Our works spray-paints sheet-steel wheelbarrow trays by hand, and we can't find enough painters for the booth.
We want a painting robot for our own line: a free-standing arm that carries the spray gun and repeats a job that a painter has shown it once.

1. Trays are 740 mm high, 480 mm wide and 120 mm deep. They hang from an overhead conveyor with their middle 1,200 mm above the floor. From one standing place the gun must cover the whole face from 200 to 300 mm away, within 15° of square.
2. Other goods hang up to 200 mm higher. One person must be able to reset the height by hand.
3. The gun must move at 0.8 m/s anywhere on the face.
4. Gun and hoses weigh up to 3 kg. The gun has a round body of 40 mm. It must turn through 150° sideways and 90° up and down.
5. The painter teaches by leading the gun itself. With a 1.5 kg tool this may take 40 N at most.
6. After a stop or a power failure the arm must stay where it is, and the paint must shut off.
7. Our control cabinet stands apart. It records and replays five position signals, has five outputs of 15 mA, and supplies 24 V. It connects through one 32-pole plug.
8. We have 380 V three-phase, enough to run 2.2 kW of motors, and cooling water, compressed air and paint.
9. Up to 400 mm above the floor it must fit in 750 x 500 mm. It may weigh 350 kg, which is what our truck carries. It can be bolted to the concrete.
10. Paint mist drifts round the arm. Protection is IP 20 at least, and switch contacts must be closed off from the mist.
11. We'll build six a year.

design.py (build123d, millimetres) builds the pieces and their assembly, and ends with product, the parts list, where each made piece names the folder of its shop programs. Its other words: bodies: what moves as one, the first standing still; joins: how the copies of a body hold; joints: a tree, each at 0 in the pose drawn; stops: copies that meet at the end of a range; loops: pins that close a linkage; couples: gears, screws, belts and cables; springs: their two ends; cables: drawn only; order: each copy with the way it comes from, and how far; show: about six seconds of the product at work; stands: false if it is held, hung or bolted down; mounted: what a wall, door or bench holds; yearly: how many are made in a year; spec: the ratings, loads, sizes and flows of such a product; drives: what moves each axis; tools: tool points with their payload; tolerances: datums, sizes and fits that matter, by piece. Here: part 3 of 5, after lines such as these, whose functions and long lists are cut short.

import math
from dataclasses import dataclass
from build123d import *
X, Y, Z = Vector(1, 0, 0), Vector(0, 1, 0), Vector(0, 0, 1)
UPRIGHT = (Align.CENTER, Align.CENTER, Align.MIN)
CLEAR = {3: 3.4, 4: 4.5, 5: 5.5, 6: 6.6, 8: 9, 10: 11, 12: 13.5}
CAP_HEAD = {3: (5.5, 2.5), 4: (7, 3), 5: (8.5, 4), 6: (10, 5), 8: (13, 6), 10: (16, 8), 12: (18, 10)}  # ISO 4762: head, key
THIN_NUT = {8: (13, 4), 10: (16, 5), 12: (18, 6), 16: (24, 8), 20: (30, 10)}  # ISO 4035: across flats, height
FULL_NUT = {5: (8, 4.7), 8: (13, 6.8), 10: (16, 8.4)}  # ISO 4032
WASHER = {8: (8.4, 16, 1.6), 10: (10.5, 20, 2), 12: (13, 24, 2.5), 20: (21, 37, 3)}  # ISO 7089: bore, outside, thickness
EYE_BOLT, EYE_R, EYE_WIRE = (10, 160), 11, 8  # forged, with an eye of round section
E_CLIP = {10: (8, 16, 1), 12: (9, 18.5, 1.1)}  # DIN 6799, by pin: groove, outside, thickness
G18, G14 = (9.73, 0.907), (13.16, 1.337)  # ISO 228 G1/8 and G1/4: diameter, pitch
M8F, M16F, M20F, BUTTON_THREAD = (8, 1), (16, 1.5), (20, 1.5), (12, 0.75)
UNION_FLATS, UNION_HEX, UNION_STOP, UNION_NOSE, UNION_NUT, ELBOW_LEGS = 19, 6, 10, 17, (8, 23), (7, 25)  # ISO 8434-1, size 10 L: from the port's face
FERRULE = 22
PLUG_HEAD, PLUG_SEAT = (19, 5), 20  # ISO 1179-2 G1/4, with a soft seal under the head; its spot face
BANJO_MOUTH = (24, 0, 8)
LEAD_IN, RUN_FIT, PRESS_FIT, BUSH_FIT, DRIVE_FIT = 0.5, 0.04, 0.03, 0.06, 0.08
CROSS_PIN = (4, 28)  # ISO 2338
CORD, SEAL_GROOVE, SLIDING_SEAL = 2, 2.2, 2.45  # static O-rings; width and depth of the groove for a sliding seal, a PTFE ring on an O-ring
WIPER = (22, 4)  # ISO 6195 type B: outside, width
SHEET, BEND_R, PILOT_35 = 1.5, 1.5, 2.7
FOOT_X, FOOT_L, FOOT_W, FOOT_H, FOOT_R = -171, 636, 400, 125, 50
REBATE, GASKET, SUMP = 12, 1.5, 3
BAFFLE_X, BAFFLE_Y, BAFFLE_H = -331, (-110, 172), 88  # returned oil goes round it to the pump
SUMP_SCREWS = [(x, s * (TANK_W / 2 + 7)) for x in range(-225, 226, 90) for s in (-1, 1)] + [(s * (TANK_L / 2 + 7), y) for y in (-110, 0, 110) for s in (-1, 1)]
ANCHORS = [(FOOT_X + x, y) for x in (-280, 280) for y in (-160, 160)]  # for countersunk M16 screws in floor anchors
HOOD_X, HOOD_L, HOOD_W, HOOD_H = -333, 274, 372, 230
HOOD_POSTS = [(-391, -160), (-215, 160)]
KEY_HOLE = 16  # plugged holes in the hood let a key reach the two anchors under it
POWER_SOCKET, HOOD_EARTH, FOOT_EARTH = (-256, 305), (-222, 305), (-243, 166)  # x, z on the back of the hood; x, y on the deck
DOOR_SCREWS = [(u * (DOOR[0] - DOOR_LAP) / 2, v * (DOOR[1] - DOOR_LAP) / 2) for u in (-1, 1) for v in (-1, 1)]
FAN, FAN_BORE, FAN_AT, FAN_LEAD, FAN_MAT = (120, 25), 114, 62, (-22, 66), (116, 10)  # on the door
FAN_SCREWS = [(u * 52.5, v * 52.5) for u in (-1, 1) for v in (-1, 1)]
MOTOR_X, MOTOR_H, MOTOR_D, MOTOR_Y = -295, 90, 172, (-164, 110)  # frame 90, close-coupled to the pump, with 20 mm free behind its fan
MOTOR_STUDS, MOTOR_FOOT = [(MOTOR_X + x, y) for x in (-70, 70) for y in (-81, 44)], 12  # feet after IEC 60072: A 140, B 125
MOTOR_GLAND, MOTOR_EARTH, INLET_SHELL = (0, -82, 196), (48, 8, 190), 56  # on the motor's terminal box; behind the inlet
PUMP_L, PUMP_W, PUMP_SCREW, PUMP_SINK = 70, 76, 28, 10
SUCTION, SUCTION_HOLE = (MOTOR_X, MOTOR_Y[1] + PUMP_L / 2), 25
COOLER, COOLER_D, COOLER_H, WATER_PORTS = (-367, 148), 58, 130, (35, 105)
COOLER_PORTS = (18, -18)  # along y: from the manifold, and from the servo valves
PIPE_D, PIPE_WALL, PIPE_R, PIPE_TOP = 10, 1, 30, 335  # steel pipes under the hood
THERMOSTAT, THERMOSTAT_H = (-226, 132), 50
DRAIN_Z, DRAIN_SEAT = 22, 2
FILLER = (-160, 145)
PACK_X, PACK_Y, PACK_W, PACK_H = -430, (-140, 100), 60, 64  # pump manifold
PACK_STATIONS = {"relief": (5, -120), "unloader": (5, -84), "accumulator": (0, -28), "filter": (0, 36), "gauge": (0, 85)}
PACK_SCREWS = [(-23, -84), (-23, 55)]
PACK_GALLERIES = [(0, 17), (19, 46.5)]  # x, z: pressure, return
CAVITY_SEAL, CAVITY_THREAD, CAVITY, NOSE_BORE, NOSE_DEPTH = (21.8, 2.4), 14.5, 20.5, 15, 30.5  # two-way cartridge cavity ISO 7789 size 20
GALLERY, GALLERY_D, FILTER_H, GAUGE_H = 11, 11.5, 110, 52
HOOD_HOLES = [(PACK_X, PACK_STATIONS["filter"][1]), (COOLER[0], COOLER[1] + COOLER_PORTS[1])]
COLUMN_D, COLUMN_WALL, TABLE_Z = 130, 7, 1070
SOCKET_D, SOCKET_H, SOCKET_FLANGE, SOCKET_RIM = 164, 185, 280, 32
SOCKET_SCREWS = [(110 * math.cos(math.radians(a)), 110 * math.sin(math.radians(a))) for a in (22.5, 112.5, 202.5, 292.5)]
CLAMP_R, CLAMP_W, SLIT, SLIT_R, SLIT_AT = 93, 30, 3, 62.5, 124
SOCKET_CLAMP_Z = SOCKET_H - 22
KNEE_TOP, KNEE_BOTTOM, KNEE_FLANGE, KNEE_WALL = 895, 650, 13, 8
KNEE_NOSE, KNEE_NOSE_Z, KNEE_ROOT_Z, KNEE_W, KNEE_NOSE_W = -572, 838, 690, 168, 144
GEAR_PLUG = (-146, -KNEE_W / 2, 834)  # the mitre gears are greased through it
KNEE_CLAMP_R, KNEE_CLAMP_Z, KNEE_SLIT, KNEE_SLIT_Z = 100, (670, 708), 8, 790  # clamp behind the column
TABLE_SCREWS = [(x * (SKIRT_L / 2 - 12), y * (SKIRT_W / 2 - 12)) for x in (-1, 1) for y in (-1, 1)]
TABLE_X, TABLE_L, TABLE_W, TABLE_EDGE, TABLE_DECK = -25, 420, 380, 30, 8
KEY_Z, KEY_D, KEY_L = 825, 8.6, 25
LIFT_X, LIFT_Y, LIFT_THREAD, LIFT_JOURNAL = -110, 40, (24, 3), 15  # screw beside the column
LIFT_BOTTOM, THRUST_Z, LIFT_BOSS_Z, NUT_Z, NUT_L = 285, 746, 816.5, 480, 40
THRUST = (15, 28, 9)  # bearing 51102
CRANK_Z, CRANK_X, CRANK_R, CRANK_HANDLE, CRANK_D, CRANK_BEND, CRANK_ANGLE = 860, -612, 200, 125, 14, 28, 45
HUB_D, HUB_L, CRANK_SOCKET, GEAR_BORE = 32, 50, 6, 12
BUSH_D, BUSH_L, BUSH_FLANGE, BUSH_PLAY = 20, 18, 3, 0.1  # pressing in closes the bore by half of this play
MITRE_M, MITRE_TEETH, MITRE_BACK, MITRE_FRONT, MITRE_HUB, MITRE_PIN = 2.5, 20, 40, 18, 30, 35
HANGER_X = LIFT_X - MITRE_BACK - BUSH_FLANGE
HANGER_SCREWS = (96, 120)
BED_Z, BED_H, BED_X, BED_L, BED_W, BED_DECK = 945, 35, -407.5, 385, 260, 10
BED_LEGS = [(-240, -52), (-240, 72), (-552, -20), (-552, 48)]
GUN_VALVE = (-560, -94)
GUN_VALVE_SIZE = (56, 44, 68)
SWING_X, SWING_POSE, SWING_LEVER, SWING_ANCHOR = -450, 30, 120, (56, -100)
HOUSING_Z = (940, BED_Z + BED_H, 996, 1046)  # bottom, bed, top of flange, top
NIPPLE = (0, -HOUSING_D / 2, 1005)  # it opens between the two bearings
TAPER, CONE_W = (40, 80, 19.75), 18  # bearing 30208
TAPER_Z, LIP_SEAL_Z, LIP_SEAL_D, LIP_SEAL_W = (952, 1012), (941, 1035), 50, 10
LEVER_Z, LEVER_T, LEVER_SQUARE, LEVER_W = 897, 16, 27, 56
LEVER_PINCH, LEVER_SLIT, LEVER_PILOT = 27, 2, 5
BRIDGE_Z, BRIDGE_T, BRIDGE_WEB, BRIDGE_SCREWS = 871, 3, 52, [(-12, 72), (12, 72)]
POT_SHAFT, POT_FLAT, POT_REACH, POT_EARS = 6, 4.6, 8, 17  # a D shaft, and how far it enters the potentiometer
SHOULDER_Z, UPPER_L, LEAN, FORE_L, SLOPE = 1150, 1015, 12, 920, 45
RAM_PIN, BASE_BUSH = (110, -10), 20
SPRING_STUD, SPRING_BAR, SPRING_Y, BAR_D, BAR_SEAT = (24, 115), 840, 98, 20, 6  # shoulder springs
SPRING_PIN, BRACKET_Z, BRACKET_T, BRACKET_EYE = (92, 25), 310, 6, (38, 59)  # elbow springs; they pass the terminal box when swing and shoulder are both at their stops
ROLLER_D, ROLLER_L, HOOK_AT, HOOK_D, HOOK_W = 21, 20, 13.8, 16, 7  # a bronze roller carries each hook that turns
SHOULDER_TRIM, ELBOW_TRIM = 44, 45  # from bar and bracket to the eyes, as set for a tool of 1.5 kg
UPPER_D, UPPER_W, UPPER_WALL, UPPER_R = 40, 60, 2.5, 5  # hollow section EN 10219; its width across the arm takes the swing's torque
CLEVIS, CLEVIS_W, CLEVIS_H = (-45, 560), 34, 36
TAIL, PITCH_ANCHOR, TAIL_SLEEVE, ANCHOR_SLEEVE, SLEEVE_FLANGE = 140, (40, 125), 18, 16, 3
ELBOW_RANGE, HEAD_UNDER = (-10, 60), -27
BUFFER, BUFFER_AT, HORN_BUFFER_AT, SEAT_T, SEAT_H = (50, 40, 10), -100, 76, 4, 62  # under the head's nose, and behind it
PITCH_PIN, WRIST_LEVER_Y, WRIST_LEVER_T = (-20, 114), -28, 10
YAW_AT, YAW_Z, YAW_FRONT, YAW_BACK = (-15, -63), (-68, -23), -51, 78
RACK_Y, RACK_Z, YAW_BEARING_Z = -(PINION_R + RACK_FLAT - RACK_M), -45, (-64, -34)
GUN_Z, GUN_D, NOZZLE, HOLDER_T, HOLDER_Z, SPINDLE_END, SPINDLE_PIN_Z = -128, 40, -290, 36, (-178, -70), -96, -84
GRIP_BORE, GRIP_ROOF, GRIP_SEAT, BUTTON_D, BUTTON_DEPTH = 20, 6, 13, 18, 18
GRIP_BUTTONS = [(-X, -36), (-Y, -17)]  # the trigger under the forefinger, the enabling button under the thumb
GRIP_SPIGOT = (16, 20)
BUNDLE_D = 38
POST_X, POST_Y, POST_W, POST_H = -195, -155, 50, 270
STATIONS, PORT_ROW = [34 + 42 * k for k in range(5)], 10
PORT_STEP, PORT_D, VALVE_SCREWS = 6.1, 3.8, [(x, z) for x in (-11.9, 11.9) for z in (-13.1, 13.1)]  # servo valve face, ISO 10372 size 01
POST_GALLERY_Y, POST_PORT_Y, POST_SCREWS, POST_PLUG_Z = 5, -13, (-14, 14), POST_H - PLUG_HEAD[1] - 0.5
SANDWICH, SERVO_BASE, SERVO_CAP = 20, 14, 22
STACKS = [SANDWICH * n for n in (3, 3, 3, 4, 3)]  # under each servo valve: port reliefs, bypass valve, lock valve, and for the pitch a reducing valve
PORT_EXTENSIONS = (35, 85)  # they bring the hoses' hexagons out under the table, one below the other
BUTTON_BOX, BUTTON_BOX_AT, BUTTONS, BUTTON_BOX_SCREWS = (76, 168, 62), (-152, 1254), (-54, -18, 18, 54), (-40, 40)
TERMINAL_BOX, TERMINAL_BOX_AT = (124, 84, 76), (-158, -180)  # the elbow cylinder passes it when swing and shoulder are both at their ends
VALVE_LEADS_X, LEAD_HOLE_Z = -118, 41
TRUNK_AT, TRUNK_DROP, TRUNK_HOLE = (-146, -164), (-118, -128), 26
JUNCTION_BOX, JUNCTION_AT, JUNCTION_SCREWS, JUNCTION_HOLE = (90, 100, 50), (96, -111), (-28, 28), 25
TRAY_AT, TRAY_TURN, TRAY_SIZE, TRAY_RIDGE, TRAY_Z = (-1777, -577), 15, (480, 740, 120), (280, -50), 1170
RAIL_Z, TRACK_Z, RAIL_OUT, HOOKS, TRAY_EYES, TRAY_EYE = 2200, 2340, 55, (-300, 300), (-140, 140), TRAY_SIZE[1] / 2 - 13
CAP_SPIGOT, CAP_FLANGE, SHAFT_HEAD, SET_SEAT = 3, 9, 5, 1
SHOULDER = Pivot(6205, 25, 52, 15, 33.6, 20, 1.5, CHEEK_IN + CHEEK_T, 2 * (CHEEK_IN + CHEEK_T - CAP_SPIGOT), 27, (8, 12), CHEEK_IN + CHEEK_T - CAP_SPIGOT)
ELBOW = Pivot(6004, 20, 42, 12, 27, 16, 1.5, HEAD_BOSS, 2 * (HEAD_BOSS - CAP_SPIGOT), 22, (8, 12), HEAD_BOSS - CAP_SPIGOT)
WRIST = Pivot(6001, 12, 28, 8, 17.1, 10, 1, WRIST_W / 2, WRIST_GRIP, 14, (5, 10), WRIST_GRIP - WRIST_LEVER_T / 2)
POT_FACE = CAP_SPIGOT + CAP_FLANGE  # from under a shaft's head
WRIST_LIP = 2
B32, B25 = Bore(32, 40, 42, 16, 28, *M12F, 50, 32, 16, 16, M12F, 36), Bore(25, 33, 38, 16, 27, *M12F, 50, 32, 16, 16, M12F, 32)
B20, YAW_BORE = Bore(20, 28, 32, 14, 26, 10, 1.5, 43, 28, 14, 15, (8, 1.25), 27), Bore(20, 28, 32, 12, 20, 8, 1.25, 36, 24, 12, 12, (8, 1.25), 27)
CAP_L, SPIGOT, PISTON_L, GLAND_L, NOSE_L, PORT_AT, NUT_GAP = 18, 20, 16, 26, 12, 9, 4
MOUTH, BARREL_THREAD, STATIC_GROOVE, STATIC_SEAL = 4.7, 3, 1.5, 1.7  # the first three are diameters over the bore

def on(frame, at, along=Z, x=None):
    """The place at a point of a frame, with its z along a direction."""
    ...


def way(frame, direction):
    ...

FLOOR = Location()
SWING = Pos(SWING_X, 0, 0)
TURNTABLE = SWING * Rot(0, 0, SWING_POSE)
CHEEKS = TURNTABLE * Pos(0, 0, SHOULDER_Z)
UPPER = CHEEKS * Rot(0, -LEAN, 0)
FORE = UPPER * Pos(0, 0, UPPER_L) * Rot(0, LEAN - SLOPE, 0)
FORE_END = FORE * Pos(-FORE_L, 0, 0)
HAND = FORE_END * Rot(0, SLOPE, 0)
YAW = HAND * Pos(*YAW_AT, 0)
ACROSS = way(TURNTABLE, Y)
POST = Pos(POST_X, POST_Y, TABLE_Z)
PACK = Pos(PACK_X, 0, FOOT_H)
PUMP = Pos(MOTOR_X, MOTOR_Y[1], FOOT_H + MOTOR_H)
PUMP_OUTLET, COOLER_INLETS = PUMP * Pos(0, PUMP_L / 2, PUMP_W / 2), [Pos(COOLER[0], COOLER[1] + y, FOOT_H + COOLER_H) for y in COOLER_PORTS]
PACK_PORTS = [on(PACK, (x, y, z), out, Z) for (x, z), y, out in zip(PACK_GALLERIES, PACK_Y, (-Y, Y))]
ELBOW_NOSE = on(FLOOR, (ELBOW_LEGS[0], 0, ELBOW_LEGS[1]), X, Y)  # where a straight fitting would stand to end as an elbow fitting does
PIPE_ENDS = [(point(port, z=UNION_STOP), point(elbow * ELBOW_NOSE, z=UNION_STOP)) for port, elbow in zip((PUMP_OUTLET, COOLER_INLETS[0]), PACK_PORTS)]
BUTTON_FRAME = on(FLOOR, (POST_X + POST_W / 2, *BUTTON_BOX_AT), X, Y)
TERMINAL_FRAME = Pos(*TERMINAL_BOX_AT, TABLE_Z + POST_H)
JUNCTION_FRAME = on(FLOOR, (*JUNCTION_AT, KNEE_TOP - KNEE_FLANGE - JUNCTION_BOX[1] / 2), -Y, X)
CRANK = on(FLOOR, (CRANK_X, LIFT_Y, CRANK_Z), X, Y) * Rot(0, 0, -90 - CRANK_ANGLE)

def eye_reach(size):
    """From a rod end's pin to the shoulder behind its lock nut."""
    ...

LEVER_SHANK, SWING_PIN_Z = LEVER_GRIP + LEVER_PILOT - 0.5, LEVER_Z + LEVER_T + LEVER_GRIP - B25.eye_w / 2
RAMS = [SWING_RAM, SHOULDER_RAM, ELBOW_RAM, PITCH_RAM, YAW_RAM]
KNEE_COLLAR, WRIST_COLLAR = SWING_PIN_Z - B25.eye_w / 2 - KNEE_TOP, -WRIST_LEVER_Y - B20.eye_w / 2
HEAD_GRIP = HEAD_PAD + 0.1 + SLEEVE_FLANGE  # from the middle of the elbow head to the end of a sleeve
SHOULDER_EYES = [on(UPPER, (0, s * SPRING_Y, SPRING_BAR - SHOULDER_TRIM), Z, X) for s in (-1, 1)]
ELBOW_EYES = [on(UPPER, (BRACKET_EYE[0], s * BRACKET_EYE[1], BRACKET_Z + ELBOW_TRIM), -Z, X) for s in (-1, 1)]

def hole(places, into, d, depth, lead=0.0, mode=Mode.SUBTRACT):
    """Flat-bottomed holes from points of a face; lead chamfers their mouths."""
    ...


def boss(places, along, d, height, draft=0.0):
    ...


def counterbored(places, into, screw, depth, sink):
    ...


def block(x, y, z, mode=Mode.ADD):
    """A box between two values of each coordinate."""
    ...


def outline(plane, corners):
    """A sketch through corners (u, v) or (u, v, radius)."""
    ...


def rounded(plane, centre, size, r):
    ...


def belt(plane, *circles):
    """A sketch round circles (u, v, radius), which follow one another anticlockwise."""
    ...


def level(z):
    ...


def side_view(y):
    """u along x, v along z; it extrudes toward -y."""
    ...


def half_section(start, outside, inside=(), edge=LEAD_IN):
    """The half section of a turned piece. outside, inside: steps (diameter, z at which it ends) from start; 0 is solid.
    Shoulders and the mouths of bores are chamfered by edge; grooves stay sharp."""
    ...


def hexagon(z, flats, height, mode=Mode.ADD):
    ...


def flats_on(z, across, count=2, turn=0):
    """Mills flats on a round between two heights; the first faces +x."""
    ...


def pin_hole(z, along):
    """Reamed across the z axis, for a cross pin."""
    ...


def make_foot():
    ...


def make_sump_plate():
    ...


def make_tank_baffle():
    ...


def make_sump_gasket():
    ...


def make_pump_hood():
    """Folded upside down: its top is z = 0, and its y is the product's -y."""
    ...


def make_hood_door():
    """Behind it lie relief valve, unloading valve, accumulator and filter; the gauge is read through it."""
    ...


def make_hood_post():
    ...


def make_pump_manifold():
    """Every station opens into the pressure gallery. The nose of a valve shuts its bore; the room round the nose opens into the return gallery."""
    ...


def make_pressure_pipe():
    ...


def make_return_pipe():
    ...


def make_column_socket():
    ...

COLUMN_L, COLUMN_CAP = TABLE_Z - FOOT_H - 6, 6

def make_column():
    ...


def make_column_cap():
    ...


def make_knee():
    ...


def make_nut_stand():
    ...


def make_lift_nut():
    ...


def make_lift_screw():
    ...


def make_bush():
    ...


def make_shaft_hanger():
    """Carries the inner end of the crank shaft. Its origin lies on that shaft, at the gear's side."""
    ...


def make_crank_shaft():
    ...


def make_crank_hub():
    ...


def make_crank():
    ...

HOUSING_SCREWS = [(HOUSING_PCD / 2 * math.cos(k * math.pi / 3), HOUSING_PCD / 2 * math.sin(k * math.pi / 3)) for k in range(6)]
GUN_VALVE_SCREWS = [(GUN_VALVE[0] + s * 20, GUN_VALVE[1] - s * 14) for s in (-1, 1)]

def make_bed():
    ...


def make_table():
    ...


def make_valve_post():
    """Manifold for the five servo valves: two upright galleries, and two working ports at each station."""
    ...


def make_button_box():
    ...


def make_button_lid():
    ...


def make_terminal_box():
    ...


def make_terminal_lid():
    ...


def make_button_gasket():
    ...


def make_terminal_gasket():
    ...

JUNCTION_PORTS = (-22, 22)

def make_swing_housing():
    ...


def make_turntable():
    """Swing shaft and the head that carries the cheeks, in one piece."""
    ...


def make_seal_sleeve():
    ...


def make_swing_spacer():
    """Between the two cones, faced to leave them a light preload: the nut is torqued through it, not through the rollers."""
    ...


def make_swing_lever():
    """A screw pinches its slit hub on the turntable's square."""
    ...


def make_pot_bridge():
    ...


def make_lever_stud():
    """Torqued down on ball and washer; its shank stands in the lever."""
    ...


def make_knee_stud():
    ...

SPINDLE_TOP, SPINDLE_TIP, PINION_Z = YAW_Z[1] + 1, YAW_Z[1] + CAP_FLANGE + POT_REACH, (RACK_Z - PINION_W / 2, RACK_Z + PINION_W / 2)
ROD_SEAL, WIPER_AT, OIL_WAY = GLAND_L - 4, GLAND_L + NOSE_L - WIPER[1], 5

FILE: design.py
# ================================================================ bought parts
def shank(d, length):
    return [(0, -length), (d / 2 - 0.6, -length), (d / 2, 0.6 - length), (d / 2, 0)]


def cap_screw(d, length):
    head, key = CAP_HEAD[d]
    with BuildPart() as screw:
        revolve(outline(Plane.XZ, shank(d, length) + [(head / 2, 0), (head / 2, 0.9 * d), (head / 2 - 0.1 * d, d), (0, d)]), Axis.Z)
        hexagon(0.45 * d, key, d, Mode.SUBTRACT)
    return screw.part


def set_screw(d, length):
    with BuildPart() as screw:
        revolve(outline(Plane.XZ, shank(d, length) + [(0, 0)]), Axis.Z)
        hexagon(-d / 2, d / 2, d, Mode.SUBTRACT)
    return screw.part


def key_screw():
    """Its dog runs in the column's keyway."""
    with BuildPart() as screw:
        revolve(half_section(-KEY_L, [(KEY_D - 0.1, 6 - KEY_L), (12, 0)]), Axis.Z)
        hexagon(-5, 6, 5, Mode.SUBTRACT)
    return screw.part


def tapping_screw(length, d=3.5):
    with BuildPart() as screw:
        revolve(outline(Plane.XZ, [(0, -length), (0.35, -length), (d / 2, 2.8 - length), (d / 2, 0), (3.3, 0), (3.3, 2.9, 1.3), (0, 2.9)]), Axis.Z)
    return screw.part


def hex_nut(d, sizes=THIN_NUT):
    flats, height = sizes[d]
    with BuildPart() as nut:
        hexagon(0, flats, height)
        c = flats * 0.062
        revolve(outline(Plane.XZ, [(d / 2, 0), (flats / 2, 0), (flats * 0.58, c), (flats * 0.58, height - c), (flats / 2, height), (d / 2, height)]), Axis.Z, mode=Mode.INTERSECT)
    return nut.part


def ring(bore, outside, height):
    with BuildPart() as part:
        revolve(half_section(0, [(outside, height)], [(bore, height)], edge=0), Axis.Z)
    return part.part


def inner_ring(pivot):
    return ring(pivot.d, pivot.ring, pivot.width)


def outer_ring(pivot):
    a, b, c, w = pivot.ring / 2 + 0.05, pivot.outside / 2 - (pivot.ring - pivot.d) / 2, pivot.outside / 2, pivot.width
    with BuildPart() as part:
        revolve(outline(Plane.XZ, [(a, 0.3), (b, 0.3), (b, 0), (c, 0), (c, w), (b, w), (b, w - 0.3), (a, w - 0.3)]), Axis.Z)
    return part.part


def taper_ring(cone):
    """z = 0 at the cone's back face; the cup's back face is at the full width."""
    bore, outside, width = TAPER[0] / 2, TAPER[1] / 2, TAPER[2]
    with BuildPart() as part:
        revolve(outline(Plane.XZ, [(bore, 0), (28, 0), (28, 2), (36.95, width - 16), (33.39, CONE_W), (bore, CONE_W)] if cone else [(37, width - 16), (outside, width - 16), (outside, width), (33, width)]), Axis.Z)
    return part.part


def o_ring(bore):
    with BuildPart() as part:
        Torus((bore + CORD) / 2, CORD / 2)
    return part.part


def sliding_seal(inside, outside):
    """A PTFE ring that slides, pressed on by an O-ring behind it; together they fill the groove. z = 0 in the middle."""
    with BuildPart() as part:
        revolve(half_section(-SEAL_GROOVE / 2, [(outside, SEAL_GROOVE / 2)], [(inside, SEAL_GROOVE / 2)], edge=0), Axis.Z)
    return part.part


def wiper(size):
    r, (outside, width) = size.rod / 2, WIPER
    with BuildPart() as part:
        revolve(outline(Plane.XZ, [(r + 1, 0), (outside / 2 + 0.05, 0), (outside / 2 + 0.05, width - 1), (r + 1.5, width - 1), (r - 0.2, width)]), Axis.Z)
    return part.part


def eye_bolt():
    """The origin is the middle of the eye's crown, where the hook bears; the shank points to +z."""
    d, length = EYE_BOLT
    with BuildPart() as bolt:
        with Locations(Plane((0, 0, EYE_R), x_dir=Y, z_dir=X)):
            Torus(EYE_R, EYE_WIRE / 2)
        revolve(half_section(2 * EYE_R - 2, [(d, EYE_R + length)]), Axis.Z)
    return bolt.part


def lifting_eye():
    """DIN 580 M6; the hood is lifted off by the two."""
    with BuildPart() as bolt:
        revolve(half_section(-13, [(6, 0), (20, 6)]), Axis.Z)
        with Locations(Plane((0, 0, 18), z_dir=Y)):
            Torus(14, 3.9)
    return bolt.part


def grease_nipple():
    with BuildPart() as nipple:
        revolve(half_section(-5.5, [(M8F[0], 1), (4.5, 7), (6.5, 10)], edge=0.8), Axis.Z)
        hexagon(0.5, 9, 3)
    return nipple.part


def taper_plug():
    with BuildPart() as plug:
        revolve(half_section(-10, [(G14[0], 0)]), Axis.Z)
        hexagon(0, 14, 7)
    return plug.part


def e_clip(pin):
    groove, outside, thick = E_CLIP[pin]
    with BuildPart() as clip:
        revolve(half_section(0, [(outside, thick)], [(groove, thick)], edge=0), Axis.Z)
        block((0, outside), (-0.4 * groove, 0.4 * groove), (0, thick), Mode.SUBTRACT)
    return clip.part


def dowel(d, length):
    with BuildPart() as pin:
        revolve(half_section(0, [(d, length)], edge=d / 10), Axis.Z)
    return pin.part


def rod_end(size):
    """Its pin lies along x; the tapped shank points to +z."""
    with BuildPart() as part:
        boss([(-0.375 * size.eye_w, 0, 0)], X, size.eye_d, 0.75 * size.eye_w)
        boss([(-size.eye_w / 2, 0, 0)], X, size.pin + 4, size.eye_w)
        r = 0.73 * size.pin
        revolve(outline(Plane.XZ, [(0, size.pin), (size.eye_w / 3, size.pin), (r, size.eye_d / 2 + 5), (r, size.eye - 6), (r + 1.5, size.eye - 5), (r + 1.5, size.eye), (0, size.eye)]), Axis.Z)
        hole([(-size.eye_w, 0, 0)], X, size.pin, 2 * size.eye_w)
        hole([(0, 0, size.eye)], -Z, size.pin, size.stub + 4)
    return part.part


def mitre_gear():
    """The cones' apex is the origin, the hub lies toward -z, and a tooth stands on +x."""
    m, s = MITRE_M, math.sqrt(0.5)
    cone, toe = m * MITRE_TEETH / 2 / s, 0.7
    flank = [(0.455 * math.pi * m / 2 + w * m, h * m) for w, h in ((0.2, -1.4), (0.17, -0.7), (0.02, 0), (-0.2, 0.55), (-0.43, 1))]
    ridge = lambda f, h: (f * (cone + h) * s, f * (h - cone) * s)
    with BuildPart() as gear:
        revolve(outline(Plane.XZ, [(GEAR_BORE / 2, -MITRE_BACK), (MITRE_HUB / 2, -MITRE_BACK), (MITRE_HUB / 2, -30), (20, -30), ridge(1, -1.25 * m), ridge(toe, -1.25 * m), (12, ridge(toe, -1.25 * m)[1]), (12, -MITRE_FRONT), (GEAR_BORE / 2, -MITRE_FRONT)]), Axis.Z)
        tooth = loft([outline(Plane((f * cone * s, 0, -f * cone * s), x_dir=Y, z_dir=(s, 0, -s)), [(f * w, f * h) for w, h in flank] + [(-f * w, f * h) for w, h in flank[::-1]]) for f in (0.995, toe + 0.005)],
                     ruled=True, mode=Mode.PRIVATE)
        with PolarLocations(0, MITRE_TEETH):
            add(tooth)
        pin_hole(-MITRE_PIN, X)
    return gear.part


def pot_body():
    """z = 0 is the mounting face; the body lies toward -z. It is zeroed in the slots of its ears."""
    with BuildPart() as body:
        boss([(0, 0, 0)], -Z, 26, 18)
        extrude(rounded(level(-3), (0, 0), (2 * POT_EARS + 8, 15), 4), 3)
        for s in (-1, 1):
            extrude(belt(level(-3), (s * POT_EARS, -2.5, CLEAR[3] / 2), (s * POT_EARS, 2.5, CLEAR[3] / 2)), 3, mode=Mode.SUBTRACT)
        hole([(0, 0, 0)], -Z, 12.1, 11)
        hole([(0, 0, -8)], -Z, 16.1, 3)
    return body.part


def pot_shaft():
    """The hub that turns the wiper; it is pushed on to the axis's D shaft."""
    with BuildPart() as hub_:
        revolve(half_section(-10.95, [(16, -8.05), (12, -0.2)], edge=0), Axis.Z)
        hole([(0, 0, 0)], -Z, POT_SHAFT - 0.02, POT_REACH + 1)
        block((POT_FLAT - POT_SHAFT / 2, POT_SHAFT / 2), (-POT_SHAFT / 2, POT_SHAFT / 2), (-POT_REACH - 1, -0.2))
    return hub_.part


def straight_fitting():
    """A stud with a soft seal, and a threaded nose in which a pipe or a hose end seats."""
    with BuildPart() as fitting:
        revolve(half_section(-9, [(G14[0], 0), (M16F[0], UNION_NOSE)]), Axis.Z)
        hexagon(0, UNION_FLATS, UNION_HEX)
        hole([(0, 0, UNION_NOSE)], -Z, PIPE_D, UNION_NOSE - UNION_STOP)
        hole([(0, 0, UNION_NOSE)], -Z, 7, UNION_NOSE + 9)
    return fitting.part


def elbow_fitting():
    """It is turned to point the right way and locked by its nut; the nose points to +x."""
    reach, height = ELBOW_LEGS[0] + UNION_NOSE, ELBOW_LEGS[1]
    with BuildPart() as fitting:
        revolve(half_section(-9, [(G14[0], height)]), Axis.Z)
        hexagon(0, UNION_FLATS, UNION_HEX)
        extrude(rounded(side_view(8.5), (0, height), (18, 18), 4), 17)
        boss([(0, 0, height)], X, M16F[0], reach)
        hole([(reach, 0, height)], -X, PIPE_D, UNION_NOSE - UNION_STOP)
        hole([(reach, 0, height)], -X, 8, reach + 2)
        hole([(0, 0, height)], -Z, 7, height + 9)
    return fitting.part


def union_nut(ferrule=0):
    """It stands as on a straight fitting. With a ferrule it is a hose's end, and turns on it; without, its cutting ring grips a pipe."""
    low, high = UNION_NUT
    with BuildPart() as nut:
        hexagon(low, UNION_FLATS, high - low)
        if ferrule:
            boss([(0, 0, high)], Z, 15, ferrule)
        hole([(0, 0, low)], Z, M16F[0], UNION_NOSE - low)
        hole([(0, 0, low)], Z, 7 if ferrule else PIPE_D, high - low + ferrule)
    return nut.part


def port_extension(length):
    with BuildPart() as fitting:
        revolve(half_section(-9, [(G14[0], 0), (18, length)]), Axis.Z)
        hexagon(length - 14, 19, 14)
        hole([(0, 0, length)], -Z, 7, length + 9)
        hole([(0, 0, length)], -Z, G14[0], 12)
    return fitting.part


def banjo():
    """The hose leaves along +x, and stays still while a socket spanner tightens the hollow bolt."""
    reach, _, height = BANJO_MOUTH
    with BuildPart() as fitting:
        revolve(half_section(-6, [(G18[0], 0), (14, 14)]), Axis.Z)
        hexagon(14, 12, 3)
        boss([(0, 0, height)], X, 11.5, reach)
        hole([(0, 0, -6)], Z, OIL_WAY, 17)
        hole([(0, 0, height)], X, OIL_WAY, reach)
    return fitting.part


def port_plug():
    with BuildPart() as plug:
        revolve(half_section(-10, [(G14[0], 0), PLUG_HEAD]), Axis.Z)
        hexagon(0, 6, PLUG_HEAD[1], Mode.SUBTRACT)
    return plug.part


def turned_unit(thread, length, steps, flats=0):
    """A unit that is screwed in at z = 0."""
    with BuildPart() as unit:
        revolve(half_section(-length, [(thread[0], 0)] + steps, edge=0.8), Axis.Z)
        if flats:
            hexagon(0, flats, 10)
    return unit.part

def cartridge_valve(steps):
    """Oil enters at the nose, which has its own seal, and leaves at the side."""
    with BuildPart() as unit:
        add(turned_unit(M20F, 12, steps, 24))
        boss([(0, 0, -12)], -Z, NOSE_BORE - RUN_FIT, NOSE_DEPTH - 14)
    return unit.part


def oil_cooler():
    """Screwed into the deck; all returning oil passes it, and its pipe ends under the oil."""
    with BuildPart() as unit:
        revolve(half_section(-85, [(11, -10), (G14[0], 0), (20, 10), (COOLER_D, COOLER_H)], [(9, COOLER_H - 20), (0, COOLER_H)]), Axis.Z)
        hole([(0, y, COOLER_H) for y in COOLER_PORTS], -Z, G14[0], 12)
        boss([(0, 20, z) for z in WATER_PORTS], Y, 12, 28)
    return unit.part


def thermostat():
    """Its stem reaches through the deck into the oil."""
    with BuildPart() as unit:
        add(turned_unit(M20F, 12, [(20, 12), (30, THERMOSTAT_H - 10), (14, THERMOSTAT_H)], 27))
        boss([(0, 0, -12)], -Z, 10, 78)
    return unit.part


def inlet_shell():
    """Screwed on behind the inlet, it shuts in the terminals; the motor's cable leaves by its gland."""
    with BuildPart() as shell:
        revolve(half_section(0, [(36, INLET_SHELL - 16), (20, INLET_SHELL)], [(M20F[0], 10), (30, INLET_SHELL - 19), (10, INLET_SHELL)]), Axis.Z)
        flats_on((0, 8), 32)
    return shell.part


def grip_button():
    """A collar round its cap guards it."""
    with BuildPart() as button:
        add(turned_unit(BUTTON_THREAD, 8, [(BUTTON_D, 6)]))
        revolve(half_section(3, [(14, 6)], [(12, 6)], edge=0), Axis.Z, mode=Mode.SUBTRACT)
        boss([(0, 0, -8)], -Z, 10, BUTTON_DEPTH - 8)
    return button.part


def fan():
    """z = 0 on the door. The filter mat slides in from above, behind the grille."""
    (side, depth), (mat, thick) = FAN, FAN_MAT
    with BuildPart() as unit:
        extrude(rounded(level(0), (0, 0), (side, side), 2), depth + thick + 2)
        hole([(0, 0, 0)], Z, FAN_BORE, depth)
        block((-mat / 2, mat / 2), (-mat / 2, side), (depth, depth + thick), Mode.SUBTRACT)
        with Locations((0, 0, depth + thick)):
            with GridLocations(56, 11, 2, 10):
                Box(53, 8, 2, align=UPRIGHT, mode=Mode.SUBTRACT)
        with Locations((0, 0, depth - 2)):
            with PolarLocations(0, 2, 45, 180):
                Box(FAN_BORE + 2, 3, 2, align=UPRIGHT)
        boss([(0, 0, 3)], Z, 44, depth - 3)
        hole([(u, v, 0) for u, v in FAN_SCREWS], Z, PILOT_35, 12)
    return unit.part


def filter_mat():
    side, thick = FAN_MAT
    with BuildPart() as mat:
        Box(side, side, thick, align=UPRIGHT)
    return mat.part


def lead_bush(d, bore, length):
    """A rubber plug that grips a pipe or a lead; its flange lies on z = 0."""
    with BuildPart() as part:
        revolve(half_section(-length, [(d + 0.3, 0), (d + 6, 2)], [(bore, 2)]), Axis.Z)
    return part.part


def pressure_filter():
    with BuildPart() as unit:
        add(turned_unit(M20F, 12, [(20, 14), (54, FILTER_H - 12), (30, FILTER_H)], 27))
        hole([(0, 0, FILTER_H)], -Z, G14[0], 12)
    return unit.part


def gauge():
    with BuildPart() as unit:
        add(turned_unit(M20F, 12, [(12, 36)], 22))
        boss([(-12, 0, GAUGE_H)], X, 40, 24)
    return unit.part


def grommet(d, wall=SHEET, blind=False):
    """In a hole of d in a wall that lies from z = 0 up."""
    with BuildPart() as part:
        revolve(half_section(-2, [(d + 5, 0), (d, wall), (d + 5, wall + 2)], [(d - 4, wall), (0, wall + 2)] if blind else [(d - 4, wall + 2)]), Axis.Z)
    return part.part


def motor():
    """Its origin is on the deck; the shaft lies along y."""
    back, front = MOTOR_Y
    with BuildPart() as unit:
        boss([(0, back, MOTOR_H)], Y, MOTOR_D, 60)
        boss([(0, back + 60, MOTOR_H)], Y, MOTOR_D - 26, 180)
        boss([(0, back + 240, MOTOR_H)], Y, 110, front - back - 240)
        with Locations(Plane((0, back + 150, MOTOR_H), z_dir=Y)):
            with PolarLocations(MOTOR_D / 2 - 8, 24):
                Box(14, 3, 170)
        for s in (-1, 1):
            block((s * 40, s * 58), (back + 64, back + 228), (0, 48))
            block((s * 40, s * 85), (back + 64, back + 228), (0, MOTOR_FOOT))
        block((-42, 42), (back + 98, back + 188), (MOTOR_H + 60, MOTOR_H + 122))
        boss([MOTOR_GLAND], Y, 22, 16)
        boss([MOTOR_EARTH], -X, 10, 6)
        hole([(x - MOTOR_X, y, 0) for x, y in MOTOR_STUDS], Z, 10, MOTOR_FOOT)
        hole([(s * PUMP_SCREW, front, MOTOR_H + s * PUMP_SCREW) for s in (-1, 1)], -Y, 8, 18)
        hole([(0, front, MOTOR_H)], -Y, 36, 6)
    return unit.part


def gear_pump():
    """Its origin is on the motor's face."""
    with BuildPart() as unit:
        extrude(rounded(side_view(PUMP_L), (0, 0), (PUMP_W, PUMP_W), 12), PUMP_L)
        boss([(0, 0, 0)], -Y, 35.9, 5)
        counterbored([(s * PUMP_SCREW, PUMP_L, s * PUMP_SCREW) for s in (-1, 1)], -Y, 8, PUMP_L, PUMP_SINK)
        hole([(0, PUMP_L / 2, -PUMP_W / 2)], Z, M20F[0], 14)
        hole([(0, PUMP_L / 2, PUMP_W / 2)], -Z, G14[0], 12)
    return unit.part


def suction_pipe():
    with BuildPart() as part:
        revolve(half_section(-150, [(SUCTION_HOLE - 1, -85), (M20F[0], 12)], [(15, 12)]), Axis.Z)
    return part.part


def valve_section(height):
    """The base of a valve with the holes for its four screws; z = 0 on the face below it."""
    extrude(rounded(level(0), (0, 0), (38, 38), 4), height)
    hole([(x, y, 0) for x, y in VALVE_SCREWS], Z, CLEAR[4], height)


def sandwich_valve(ends=(), d=0):
    """ends: the sides on which a coil or a setting screw of d stands out."""
    with BuildPart() as valve:
        valve_section(SANDWICH)
        hole([(s * PORT_STEP, 0, 0) for s in (-1, 1)] + [(0, s * PORT_STEP, 0) for s in (-1, 1)], Z, PORT_D, SANDWICH)
        for out in ends:
            boss([out * 19 + Z * SANDWICH / 2], out, d, 5)
    return valve.part


def servo_valve():
    with BuildPart() as valve:
        valve_section(SERVO_BASE)
        boss([(0, 0, SERVO_BASE)], Z, 28, SERVO_CAP)
        fillet(valve.edges().sort_by(Axis.Z)[-1], 4)
    return valve.part


def gun_valve():
    """Paint and air come in at the front, and leave at the top for the gun."""
    length, width, height = GUN_VALVE_SIZE
    with BuildPart() as valve:
        extrude(rounded(level(0), (0, 0), (length, width), 4), height - 10)
        counterbored([(x - GUN_VALVE[0], y - GUN_VALVE[1], height - 10) for x, y in GUN_VALVE_SCREWS], -Z, 5, height, height - 30)
        boss([(x, 0, height - 10) for x in (-12, 0, 12)], Z, 10, 10)
        boss([(0, -width / 2, z) for z in (16, 40)], -Y, 14, 14)
    return valve.part


PAINT_INLET = on(Rot(0, 0, -60), (0, -44, HOLDER_T / 2 + 16), -Y)  # on the far side, clear of the painter's fingers


def spray_gun():
    """Along z toward the nozzle; z = 0 at the middle of the holder."""
    t, tip = HOLDER_T / 2, -NOZZLE
    with BuildPart() as gun:
        revolve(outline(Plane.XZ, [(0, -50), (7, -50, 2), (7, -34), (GUN_D / 2, -34, 1), (GUN_D / 2, t), (28, t, 2), (28, t + 30, 6), (14, t + 48, 10), (14, tip - 26), (16, tip - 26, 1), (16, tip - 10), (7, tip - 2), (2, tip), (0, tip)]), Axis.Z)
        boss([PAINT_INLET.position], -way(PAINT_INLET, Z), 11, 20)
        boss([(0, 0, tip - 30)], Y, 22, 24)  # the spreader's knob
        boss([(s * 13.5, 0, -34) for s in (-1, 1)], -Z, 10, 14)
    return gun.part


def hose_strap(corners, bundle):
    """Round the corners (u, v, radius) of a tube on the z axis, and the hoses beside it."""
    circles = [*corners, (*bundle, BUNDLE_D / 2)]
    with BuildPart() as strap:
        extrude(belt(level(-7), *[(u, v, r + 1.5) for u, v, r in circles]), 14)
        extrude(belt(level(-7), *circles), 14, mode=Mode.SUBTRACT)
    return strap.part


def tray():
    """A wheelbarrow tray, hung with its bottom toward the gun."""
    (w, h, depth), (ridge, low) = TRAY_SIZE, TRAY_RIDGE
    with BuildPart() as part:
        extrude(rounded(level(-12), (0, 0), (w, h), 50), 12)
        extrude(rounded(level(-12), (0, 0), (w - 2, h - 2), 49), 11, mode=Mode.SUBTRACT)
        loft([rounded(level(0), (0, 0), (w - 50, h - 50), 30), rounded(level(depth), (0, low), (ridge, 24), 10)], ruled=True)
        loft([rounded(level(-1), (0, 0), (w - 52, h - 53), 29), rounded(level(depth - 1), (0, low), (ridge - 2, 21), 9)], ruled=True, mode=Mode.SUBTRACT)
        hole([(x, TRAY_EYE, 0) for x in TRAY_EYES], -Z, 9, 2)
    return part.part


def conveyor():
    """A length of the track with the carrier bar under it, and the two wire hooks on which the tray hangs."""
    with BuildPart() as part:
        block((-200, 820), (TRACK_Z - 18, TRACK_Z + 18), (-3, 3))
        block((-400, 560), (RAIL_Z - 14, RAIL_Z + 14), (-3, 3))
        boss([(HOOKS[1], RAIL_Z, 0)], Y, 5, TRACK_Z - RAIL_Z)
        boss([(x, RAIL_Z, 0) for x in HOOKS], -Y, 8, 110)
        with Locations(*[(x, RAIL_Z - 125, 0) for x in HOOKS]):
            Torus(17, 4)
        for ring_x, x in zip(HOOKS, TRAY_EYES):
            top, bend = Vector(ring_x, RAIL_Z - 142, 0), Vector(x, TRAY_Z + TRAY_EYE + 2, 24 - RAIL_OUT)
            boss([top], bend - top, 5, (bend - top).length)
            boss([bend], -Z, 5, 36)
            with Locations(bend):
                Sphere(3)
    return part.part


# ================================================================ places
def each(frame, places, out, x=None):
    return [on(frame, p, out, x) for p in places]


def on_top(places, z, frame=FLOOR):
    return each(frame, [(x, y, z) for x, y in places], Z)


def sides(frame, y, x=0, z=0):
    """Near and far, each with its z pointing outward."""
    return [on(frame, (x, s * y, z), Y * s, X) for s in (-1, 1)]


def eye(at, pin, shank_way):
    return on(FLOOR, at, shank_way, pin)


SUMP_FRAME = Pos(FOOT_X, 0, 0)
HOOD = on(FLOOR, (HOOD_X, 0, FOOT_H + HOOD_H), -Z, X)
HOOD_DOOR = on(FLOOR, (HOOD_X - HOOD_L / 2, 0, FOOT_H + HOOD_H / 2), -X, -Y)
FAN_FRAME = HOOD_DOOR * Pos(FAN_AT, 0, SHEET)
EARTHS = [on(FLOOR, (HOOD_EARTH[0], HOOD_W / 2, HOOD_EARTH[1]), Y), Pos(*FOOT_EARTH, FOOT_H)]
LIFT = Pos(LIFT_X, LIFT_Y, 0)
GEARS = [on(LIFT, (0, 0, CRANK_Z), Z, -X), on(CRANK, (0, 0, LIFT_X - CRANK_X), Z, -Y)]
GRIP = YAW * Pos(0, 0, HOLDER_Z[0])
CROSS_PINS = [*[on(gear, (0, 0, -MITRE_PIN), X) for gear in GEARS], on(CRANK, (0, 0, 0), Y), on(YAW, (0, 0, SPINDLE_PIN_Z), Y), on(GRIP, (0, 0, GRIP_SPIGOT[1] / 2), Y)]
GUN = on(YAW, (0, 0, GUN_Z), -X, -Y)
GUN_VALVE_FRAME = Pos(*GUN_VALVE, BED_Z + BED_H)
VALVES = each(POST, [(0, POST_W / 2, z) for z in STATIONS], Y, -X)
WORK_PORTS = each(POST, [(-POST_W / 2, POST_PORT_Y, z + s * PORT_ROW) for z in STATIONS for s in (-1, 1)], -X, -Y)
PACK_UNITS = {name: on(PACK, (x, y, PACK_H), Z, X) for name, (x, y) in PACK_STATIONS.items()}
POST_PORTS = each(POST, [(s * GALLERY, POST_GALLERY_Y, 0) for s in (-1, 1)], -Z, Y)
POST_PRESSURE, POST_RETURN = (on(port, (0, 0, length), Z, -Y) for port, length in zip(POST_PORTS, PORT_EXTENSIONS))
FILTER_OUTLET = PACK_UNITS["filter"] * Pos(0, 0, FILTER_H)
PIPE_NUTS = [PUMP_OUTLET, PACK_PORTS[0] * ELBOW_NOSE, COOLER_INLETS[0], PACK_PORTS[1] * ELBOW_NOSE]
PIPES = [on(FLOOR, start, Z, (end.X - start.X, end.Y - start.Y, 0)) for start, end in PIPE_ENDS]
HOSE_ENDS = [FILTER_OUTLET, COOLER_INLETS[1], POST_PRESSURE * ELBOW_NOSE, POST_RETURN]
PORT_PLUGS = [*[on(PACK, (x, y, z), out) for (x, z), y, out in zip(PACK_GALLERIES, PACK_Y[::-1], (Y, -Y))], *on_top([(s * GALLERY, POST_GALLERY_Y) for s in (-1, 1)], POST_PLUG_Z, POST),
              on(FLOOR, (FOOT_X, FOOT_W / 2 - DRAIN_SEAT, DRAIN_Z), Y)]
SERVOS = [place * Pos(0, 0, stack) for place, stack in zip(VALVES, STACKS)]
ROLLERS = sides(CHEEKS, SPRING_Y - HOOK_AT, *SPRING_STUD) + sides(FORE, BRACKET_EYE[1] - HOOK_AT, *SPRING_PIN)
UPPER_CORNERS = [(u * (UPPER_D / 2 - UPPER_R), v * (UPPER_W / 2 - UPPER_R), UPPER_R) for u, v in ((1, -1), (1, 1), (-1, 1))]
POT_CAPS = [on(CHEEKS, (0, SHOULDER.face, 0), Y, X), on(FORE, (0, ELBOW.face, 0), Y, X), on(FORE_END, (0, WRIST.face, 0), Y, Z), on(YAW, (0, 0, YAW_Z[1]), Z, X)]
POTS = [SWING * Pos(0, 0, BRIDGE_Z)] + [on(place, (0, 0, CAP_FLANGE), -Z, X) for place in POT_CAPS]
CAPS = [*zip(POT_CAPS, (SHOULDER, ELBOW, WRIST, WRIST)), (sides(CHEEKS, SHOULDER.face)[0], SHOULDER), (sides(FORE, ELBOW.face)[0], ELBOW)]
WRIST_BEARINGS = [on(FORE_END, (0, WRIST_LIP - WRIST.face, 0), Y), on(FORE_END, (0, WRIST.face - WRIST.seat, 0), Y), *[YAW * Pos(0, 0, z) for z in YAW_BEARING_Z]]
TAPERS = [SWING * Pos(0, 0, TAPER_Z[0]), on(SWING, (0, 0, TAPER_Z[1] + TAPER[2]), -Z)]
YAW_HAND = YAW * Rot(0, 0, -90)
SHAFTS = [on(UPPER, (0, SHOULDER.grip / 2, 0), Y, X), on(UPPER, (0, ELBOW.grip / 2, UPPER_L), Y, X), on(HAND, (0, WRIST.face - CAP_SPIGOT, 0), Y, X)]
SET_SCREWS = [on(shaft, (pivot.d / 2 - SET_SEAT + pivot.set_screw[1], 0, -pivot.set_at), X) for shaft, pivot in zip(SHAFTS, (SHOULDER, ELBOW, WRIST))]
POT_HUBS = [TURNTABLE * Pos(0, 0, BRIDGE_Z), *[on(shaft, (0, 0, POT_FACE), -Z, X) for shaft in SHAFTS], on(YAW_HAND, (0, 0, SPINDLE_TIP - POT_REACH), -Z, X)]
PINS = [*each(CHEEKS, [(s * RAM_PIN[0], -SHOULDER.face, RAM_PIN[1]) for s in (-1, 1)], Y, Z), on(UPPER, (CLEVIS[0], -CLEVIS_W / 2, CLEVIS[1]), Y, X),
        on(FORE, (TAIL, -HEAD_GRIP, 0), Y, Z), on(FORE, (PITCH_ANCHOR[0], -HEAD_GRIP, PITCH_ANCHOR[1]), Y, Z), on(FORE, (SPRING_PIN[0], 0, SPRING_PIN[1]), Y, Z)]
STUDS = [on(FLOOR, (*SWING_ANCHOR, KNEE_TOP), Z, Y), on(SWING, (0, -SWING_LEVER, SWING_PIN_Z + B25.eye_w / 2), -Z, Y), on(HAND, (PITCH_PIN[0], WRIST_LEVER_Y, PITCH_PIN[1]), Y, -Z)]
CLIPS = [PINS[0] * Pos(0, 0, 2 * SHOULDER.face), PINS[1] * Pos(0, 0, 2 * SHOULDER.face), PINS[2] * Pos(0, 0, CLEVIS_W), STUDS[0] * Pos(0, 0, KNEE_COLLAR + B25.eye_w),
         *[place * Pos(0, 0, ROLLER_L) for place in ROLLERS]]
SMALL_CLIP = STUDS[2] * Pos(0, 0, WRIST_COLLAR + B20.eye_w)
EYE_SEATS = [(place, SHOULDER_TRIM - BAR_SEAT, SHOULDER_TRIM + BAR_SEAT) for place in SHOULDER_EYES] + [(place, ELBOW_TRIM - BRACKET_T, ELBOW_TRIM) for place in ELBOW_EYES]
BUFFER_FRAME = on(UPPER * Pos(0, 0, UPPER_L) * Rot(0, LEAN - SLOPE + ELBOW_RANGE[0], 0), (BUFFER_AT, 0, HEAD_UNDER), -Z, X)
HORN_BUFFER = on(UPPER, (-UPPER_D / 2, 0, UPPER_L + HORN_BUFFER_AT), -X, Y)
BOXES = [(BUTTON_FRAME, BUTTON_BOX), (TERMINAL_FRAME, TERMINAL_BOX), (JUNCTION_FRAME, JUNCTION_BOX)]
PUSH_BUTTONS = [BUTTON_FRAME * Pos(0, y, BUTTON_BOX[2] + SHEET) for y in BUTTONS] + [on(GRIP, out * GRIP_SEAT + Z * z, out) for out, z in GRIP_BUTTONS]
SOCKETS = [on(FLOOR, (POWER_SOCKET[0], HOOD_W / 2, POWER_SOCKET[1]), Y), on(JUNCTION_FRAME, (JUNCTION_PORTS[1], -JUNCTION_BOX[1] / 2, JUNCTION_BOX[2] / 2), -Y, Z)]
BIG_GROMMETS = [*on_top(HOOD_HOLES, FOOT_H + HOOD_H - SHEET), on(TERMINAL_FRAME, (VALVE_LEADS_X - TERMINAL_BOX_AT[0], TERMINAL_BOX[1] / 2, LEAD_HOLE_Z), -Y), on(TERMINAL_FRAME, (-TERMINAL_BOX[0] / 2, 0, LEAD_HOLE_Z), X)]
SMALL_GROMMETS = [Pos(*TRUNK_AT, BUTTON_BOX_AT[1] - BUTTON_BOX[1] / 2), on(JUNCTION_FRAME, (JUNCTION_PORTS[0], -JUNCTION_BOX[1] / 2, JUNCTION_BOX[2] / 2), Y), HOOD_DOOR * Pos(*FAN_LEAD, 0)]
TRUNK_WALL = (BUTTON_BOX_AT[1] + BUTTON_BOX[1] / 2 - SHEET, TABLE_Z + POST_H + SHEET)
JUNCTION_IN = (JUNCTION_AT[0], JUNCTION_AT[1] - JUNCTION_BOX[2] / 2)


def family(size):
    return [ram for ram in RAMS if ram.size is size]


def same_bore(size):
    return [ram for ram in RAMS if ram.size.bore == size.bore]


def static_seals(size):
    return [ram.at(z) for ram in same_bore(size) for z in (CAP_L + STATIC_SEAL, ram.gland - STATIC_SEAL)]


def in_glands(size, z):
    return [ram.at(ram.gland + z) for ram in family(size)]


def lock_nuts(rams):
    """Behind the rod ends: first at the tips, then at the bases."""
    return [ram.at(ram.shoulder + NUT_GAP) for ram in rams] + [ram.at(eye_reach(ram.size) - ram.lead - NUT_GAP, turned=True) for ram in rams]


def rod_ends(rams):
    return [place for ram in rams for place in (eye(ram.base, ram.pin, ram.axis), eye(ram.tip, ram.pin, -ram.axis))]


def hooked(hooks, size):
    return [on(FLOOR, pin, eye_ - pin, ACROSS.cross(eye_ - pin)) * Pos(0, 0, -(HOOK_D + size[1]) / 2) for pin, eye_ in hooks]


def placed(places, piece):
    return [place * piece for place in places]


if __name__ == "__main__":
    m6x50, m6x55, m5x10, m3x8, m8x25, m12x50, m6x25 = (cap_screw(*size) for size in ((6, 50), (6, 55), (5, 10), (3, 8), (8, 25), (12, 50), (6, 25)))
    nut_16, nut_20, button = hex_nut(16), hex_nut(20), turned_unit(M16F, 12, [(22, 5), (17, 13)])
    assembly = Compound(children=[
        FLOOR * make_foot(),  # Foot-1
        SUMP_FRAME * Pos(0, 0, REBATE - GASKET) * make_sump_gasket(),  # Sump gasket-1
        SUMP_FRAME * Pos(0, 0, REBATE - GASKET - SUMP) * make_sump_plate(),  # Sump plate-1
        on(FLOOR, (BAFFLE_X, 0, REBATE - GASKET), X, Y) * make_tank_baffle(),  # Tank baffle-1
        *placed(each(SUMP_FRAME, [(x, y, REBATE - GASKET - SUMP) for x, y in SUMP_SCREWS], -Z), cap_screw(6, 16)),  # Sump screw
        *placed(on_top(MOTOR_STUDS, FOOT_H + 22), set_screw(8, 35)),  # Motor stud
        Pos(MOTOR_X, 0, FOOT_H) * motor(),  # Pump motor-1
        *placed(on_top(MOTOR_STUDS, FOOT_H + MOTOR_FOOT), ring(*WASHER[8])),  # Motor washer
        *placed(on_top(MOTOR_STUDS, FOOT_H + MOTOR_FOOT + 1.6), hex_nut(8, FULL_NUT)),  # Motor nut
        PUMP * gear_pump(),  # Gear pump-1
        *placed(each(PUMP, [(s * PUMP_SCREW, PUMP_L - PUMP_SINK, s * PUMP_SCREW) for s in (-1, 1)], Y), cap_screw(8, 75)),  # Pump screw
        PUMP * Pos(0, PUMP_L / 2, -PUMP_W / 2) * suction_pipe(),  # Suction pipe-1
        Pos(*SUCTION, FOOT_H) * lead_bush(SUCTION_HOLE, M20F[0] - 0.3, 10),  # Suction bush-1
        Pos(*COOLER, FOOT_H) * oil_cooler(),  # Oil cooler-1
        Pos(*FILLER, FOOT_H) * turned_unit(M20F, 12, [(26, 8), (38, 24)]),  # Filler cap-1
        Pos(*THERMOSTAT, FOOT_H) * thermostat(),  # Oil thermostat-1
        PACK * make_pump_manifold(),  # Pump manifold-1
        *placed(on_top(PACK_SCREWS, 40, PACK), m6x50),  # Manifold screw
        PACK_UNITS["relief"] * cartridge_valve([(20, 44), (10, 58)]),  # Relief valve-1
        PACK_UNITS["unloader"] * cartridge_valve([(20, 12), (38, 62), (18, 72)]),  # Unloading valve-1
        PACK_UNITS["accumulator"] * turned_unit(M20F, 12, [(20, 16), (70, 118), (22, 134)], 27),  # Accumulator-1
        PACK_UNITS["filter"] * pressure_filter(),  # Pressure filter-1
        PACK_UNITS["gauge"] * gauge(),  # Pressure gauge-1
        *placed(PORT_PLUGS, port_plug()),  # Port plug
        *placed([PUMP_OUTLET, *COOLER_INLETS, FILTER_OUTLET, POST_RETURN], straight_fitting()),  # Supply fitting
        *placed([*PACK_PORTS, POST_PRESSURE], elbow_fitting()),  # Angle fitting
        *placed(PIPE_NUTS, union_nut()),  # Union nut
        *placed(HOSE_ENDS, union_nut(FERRULE)),  # Hose end
        PIPES[0] * make_pressure_pipe(),  # Pressure pipe-1
        PIPES[1] * make_return_pipe(),  # Return pipe-1
        POST_PORTS[0] * port_extension(PORT_EXTENSIONS[0]),  # Short port extension-1
        POST_PORTS[1] * port_extension(PORT_EXTENSIONS[1]),  # Long port extension-1
        *placed(on_top(HOOD_POSTS, FOOT_H), make_hood_post()),  # Hood post
        HOOD * make_pump_hood(),  # Pump hood-1
        *placed(on_top(HOOD_POSTS, FOOT_H + HOOD_H), lifting_eye()),  # Hood eye
        *placed(on_top(ANCHORS[:2], FOOT_H + HOOD_H - SHEET), grommet(KEY_HOLE, blind=True)),  # Hood plug
        HOOD_DOOR * make_hood_door(),  # Hood door-1
        *placed(on_top(DOOR_SCREWS, SHEET, HOOD_DOOR), tapping_screw(9.5)),  # Door screw
        FAN_FRAME * fan(),  # Hood fan-1
        FAN_FRAME * Pos(0, 0, FAN[1]) * filter_mat(),  # Filter mat-1
        *placed(each(FAN_FRAME, [(u, v, -SHEET) for u, v in FAN_SCREWS], -Z), tapping_screw(9.5)),  # Fan screw
        *placed(EARTHS, m5x10),  # Earth screw
        EARTHS[0] * Pos(0, 0, -SHEET - FULL_NUT[5][1]) * hex_nut(5, FULL_NUT),  # Earth nut-1
        SOCKETS[0] * turned_unit(M20F, 14, [(32, 6), (27, 30)]),  # Power socket-1
        SOCKETS[1] * turned_unit(M20F, 14, [(32, 6), (27, 30)]),  # Control socket-1
        on(SOCKETS[0], (0, 0, -SHEET), -Z) * inlet_shell(),  # Inlet shell-1
        SOCKETS[1] * Pos(0, 0, -SHEET - THIN_NUT[20][1]) * nut_20,  # Socket nut-1
        *placed(BIG_GROMMETS, grommet(30)),  # Large grommet
        *placed(SMALL_GROMMETS, grommet(16)),  # Small grommet

        Pos(0, 0, FOOT_H) * make_column_socket(),  # Column socket-1
        *placed(on_top(SOCKET_SCREWS, FOOT_H + SOCKET_RIM + 2), m12x50),  # Socket screw
        Pos(0, 0, FOOT_H) * make_column(),  # Column-1
        Pos(0, 0, FOOT_H + COLUMN_L) * make_column_cap(),  # Column cap-1
        *placed([on(FLOOR, (CLAMP_R, 4 - CLAMP_W, FOOT_H + SOCKET_CLAMP_Z), -Y), *each(FLOOR, [(CLAMP_W - 4, KNEE_CLAMP_R, z) for z in KNEE_CLAMP_Z], X)], m12x50),  # Clamp screw
        LIFT * Pos(0, 0, FOOT_H + SOCKET_RIM) * make_nut_stand(),  # Nut stand-1
        LIFT * Pos(0, 0, NUT_Z) * make_lift_nut(),  # Lift nut-1
        LIFT * Pos(0, 0, LIFT_BOTTOM) * make_lift_screw(),  # Lift screw-1
        LIFT * Pos(0, 0, THRUST_Z) * ring(THRUST[0], THRUST[1], THRUST[2] / 2),  # Thrust shaft washer-1
        LIFT * Pos(0, 0, THRUST_Z + THRUST[2] / 2) * ring(THRUST[0] + 1, THRUST[1], THRUST[2] / 2),  # Thrust housing washer-1
        FLOOR * make_knee(),  # Knee-1
        on(FLOOR, (COLUMN_D / 2 - 4 + KEY_L, 0, KEY_Z), X) * key_screw(),  # Key screw-1
        on(FLOOR, GEAR_PLUG, -Y) * taper_plug(),  # Gear plug-1
        *placed([LIFT * Pos(0, 0, LIFT_BOSS_Z), on(FLOOR, (HANGER_X, LIFT_Y, CRANK_Z), X), on(FLOOR, (KNEE_NOSE + 2, LIFT_Y, CRANK_Z), -X)], make_bush()),  # Bush
        Pos(HANGER_X, LIFT_Y, CRANK_Z) * make_shaft_hanger(),  # Shaft hanger-1
        *placed(on_top([(HANGER_X - BUSH_L / 2 + 6, y) for y in HANGER_SCREWS], KNEE_TOP + 14), m6x25),  # Hanger screw

        *placed(GEARS, mitre_gear()),  # Mitre gear
        CRANK * make_crank_shaft(),  # Crank shaft-1
        CRANK * make_crank_hub(),  # Crank hub-1
        CRANK * make_crank(),  # Crank-1
        *placed([place * Pos(0, 0, -CROSS_PIN[1] / 2) for place in CROSS_PINS], dowel(*CROSS_PIN)),  # Cross pin

        FLOOR * make_bed(),  # Bed-1
        *placed(on_top(BED_LEGS, BED_Z + BED_H - 17), cap_screw(8, 80)),  # Bed screw
        SWING * make_swing_housing(),  # Swing housing-1
        on(SWING, NIPPLE, -Y) * grease_nipple(),  # Grease nipple-1
        *placed(on_top(HOUSING_SCREWS, HOUSING_Z[2], SWING), cap_screw(10, 30)),  # Housing screw
        *placed(TAPERS, taper_ring(False)),  # Swing bearing cup
        *placed(TAPERS, taper_ring(True)),  # Swing bearing cone
        *placed([SWING * Pos(0, 0, z) for z in LIP_SEAL_Z], ring(LIP_SEAL_D - 0.6, TAPER[1], LIP_SEAL_W)),  # Lip seal
        TURNTABLE * make_turntable(),  # Turntable-1
        SWING * Pos(0, 0, LEVER_Z + LEVER_T) * make_seal_sleeve(),  # Seal sleeve-1
        SWING * Pos(0, 0, TAPER_Z[0] + CONE_W) * make_swing_spacer(),  # Swing spacer-1
        SWING * Pos(0, 0, LEVER_Z) * make_swing_lever(),  # Swing lever-1
        on(SWING, (LEVER_W / 2, LEVER_PINCH, LEVER_Z + LEVER_T / 2), X) * cap_screw(8, 50),  # Pinch screw-1
        SWING * Pos(0, 0, LEVER_Z - 3) * ring(*WASHER[20]),  # Swing washer-1
        on(SWING, (0, 0, LEVER_Z - 3), -Z) * nut_20,  # Swing nut-1
        POTS[0] * make_pot_bridge(),  # Pot bridge-1
        *placed(each(SWING, [(x, y, BED_Z - BRIDGE_T) for x, y in BRIDGE_SCREWS], -Z), cap_screw(5, 12)),  # Bridge screw
        STUDS[0] * make_knee_stud(),  # Knee stud-1
        on(STUDS[0], (0, 0, -KNEE_FLANGE), -Z) * hex_nut(12),  # Knee stud nut-1
        STUDS[1] * make_lever_stud(),  # Lever stud-1
        STUDS[1] * Pos(0, 0, B25.eye_w) * ring(*WASHER[12]),  # Lever washer-1
        GUN_VALVE_FRAME * gun_valve(),  # Gun valve-1
        *placed(on_top(GUN_VALVE_SCREWS, BED_Z + BED_H + 20), cap_screw(5, 30)),  # Gun valve screw

        FLOOR * make_table(),  # Table-1
        *placed(each(FLOOR, [(x, y, KNEE_TOP - KNEE_FLANGE) for x, y in TABLE_SCREWS], -Z), m8x25),  # Table screw
        POST * make_valve_post(),  # Valve post-1
        *placed(each(POST, [(x, POST_PORT_Y, -TABLE_DECK) for x in POST_SCREWS], -Z), cap_screw(8, 20)),  # Post screw
        *placed(VALVES, sandwich_valve((-X, X), 12)),  # Port relief valve
        *placed([place * Pos(0, 0, SANDWICH) for place in VALVES], sandwich_valve([X], 18)),  # Bypass valve
        *placed([place * Pos(0, 0, 2 * SANDWICH) for place in VALVES], sandwich_valve()),  # Lock valve
        VALVES[3] * Pos(0, 0, 3 * SANDWICH) * sandwich_valve([-X], 14),  # Reducing valve-1
        *placed(SERVOS, servo_valve()),  # Servo valve
        *placed([s for k in (0, 1, 2, 4) for s in on_top(VALVE_SCREWS, SERVO_BASE, SERVOS[k])], cap_screw(4, 80)),  # Valve screw
        *placed(on_top(VALVE_SCREWS, SERVO_BASE, SERVOS[3]), cap_screw(4, 100)),  # Long valve screw
        BUTTON_FRAME * make_button_box(),  # Button box-1
        BUTTON_FRAME * make_button_lid(),  # Button lid-1
        BUTTON_FRAME * Pos(0, 0, BUTTON_BOX[2] - GASKET) * make_button_gasket(),  # Button gasket-1
        PUSH_BUTTONS[0] * turned_unit(M16F, 12, [(22, 5), (14, 9), (26, 16)]),  # Stop button-1
        PUSH_BUTTONS[2] * button,  # Teach switch-1
        *placed([PUSH_BUTTONS[k] for k in (1, 3)], button),  # Push button
        PUSH_BUTTONS[4] * grip_button(),  # Trigger button-1
        PUSH_BUTTONS[5] * grip_button(),  # Enabling button-1
        *[place * Pos(0, 0, -SHEET - THIN_NUT[16][1]) * nut_16 for place in PUSH_BUTTONS[:4]],  # Button nut
        TERMINAL_FRAME * make_terminal_box(),  # Terminal box-1
        Pos(*TRUNK_AT, TRUNK_WALL[0]) * grommet(TRUNK_HOLE, TRUNK_WALL[1] - TRUNK_WALL[0]),  # Trunk grommet-1
        TERMINAL_FRAME * make_terminal_lid(),  # Terminal lid-1
        TERMINAL_FRAME * Pos(0, 0, TERMINAL_BOX[2] - GASKET) * make_terminal_gasket(),  # Terminal gasket-1
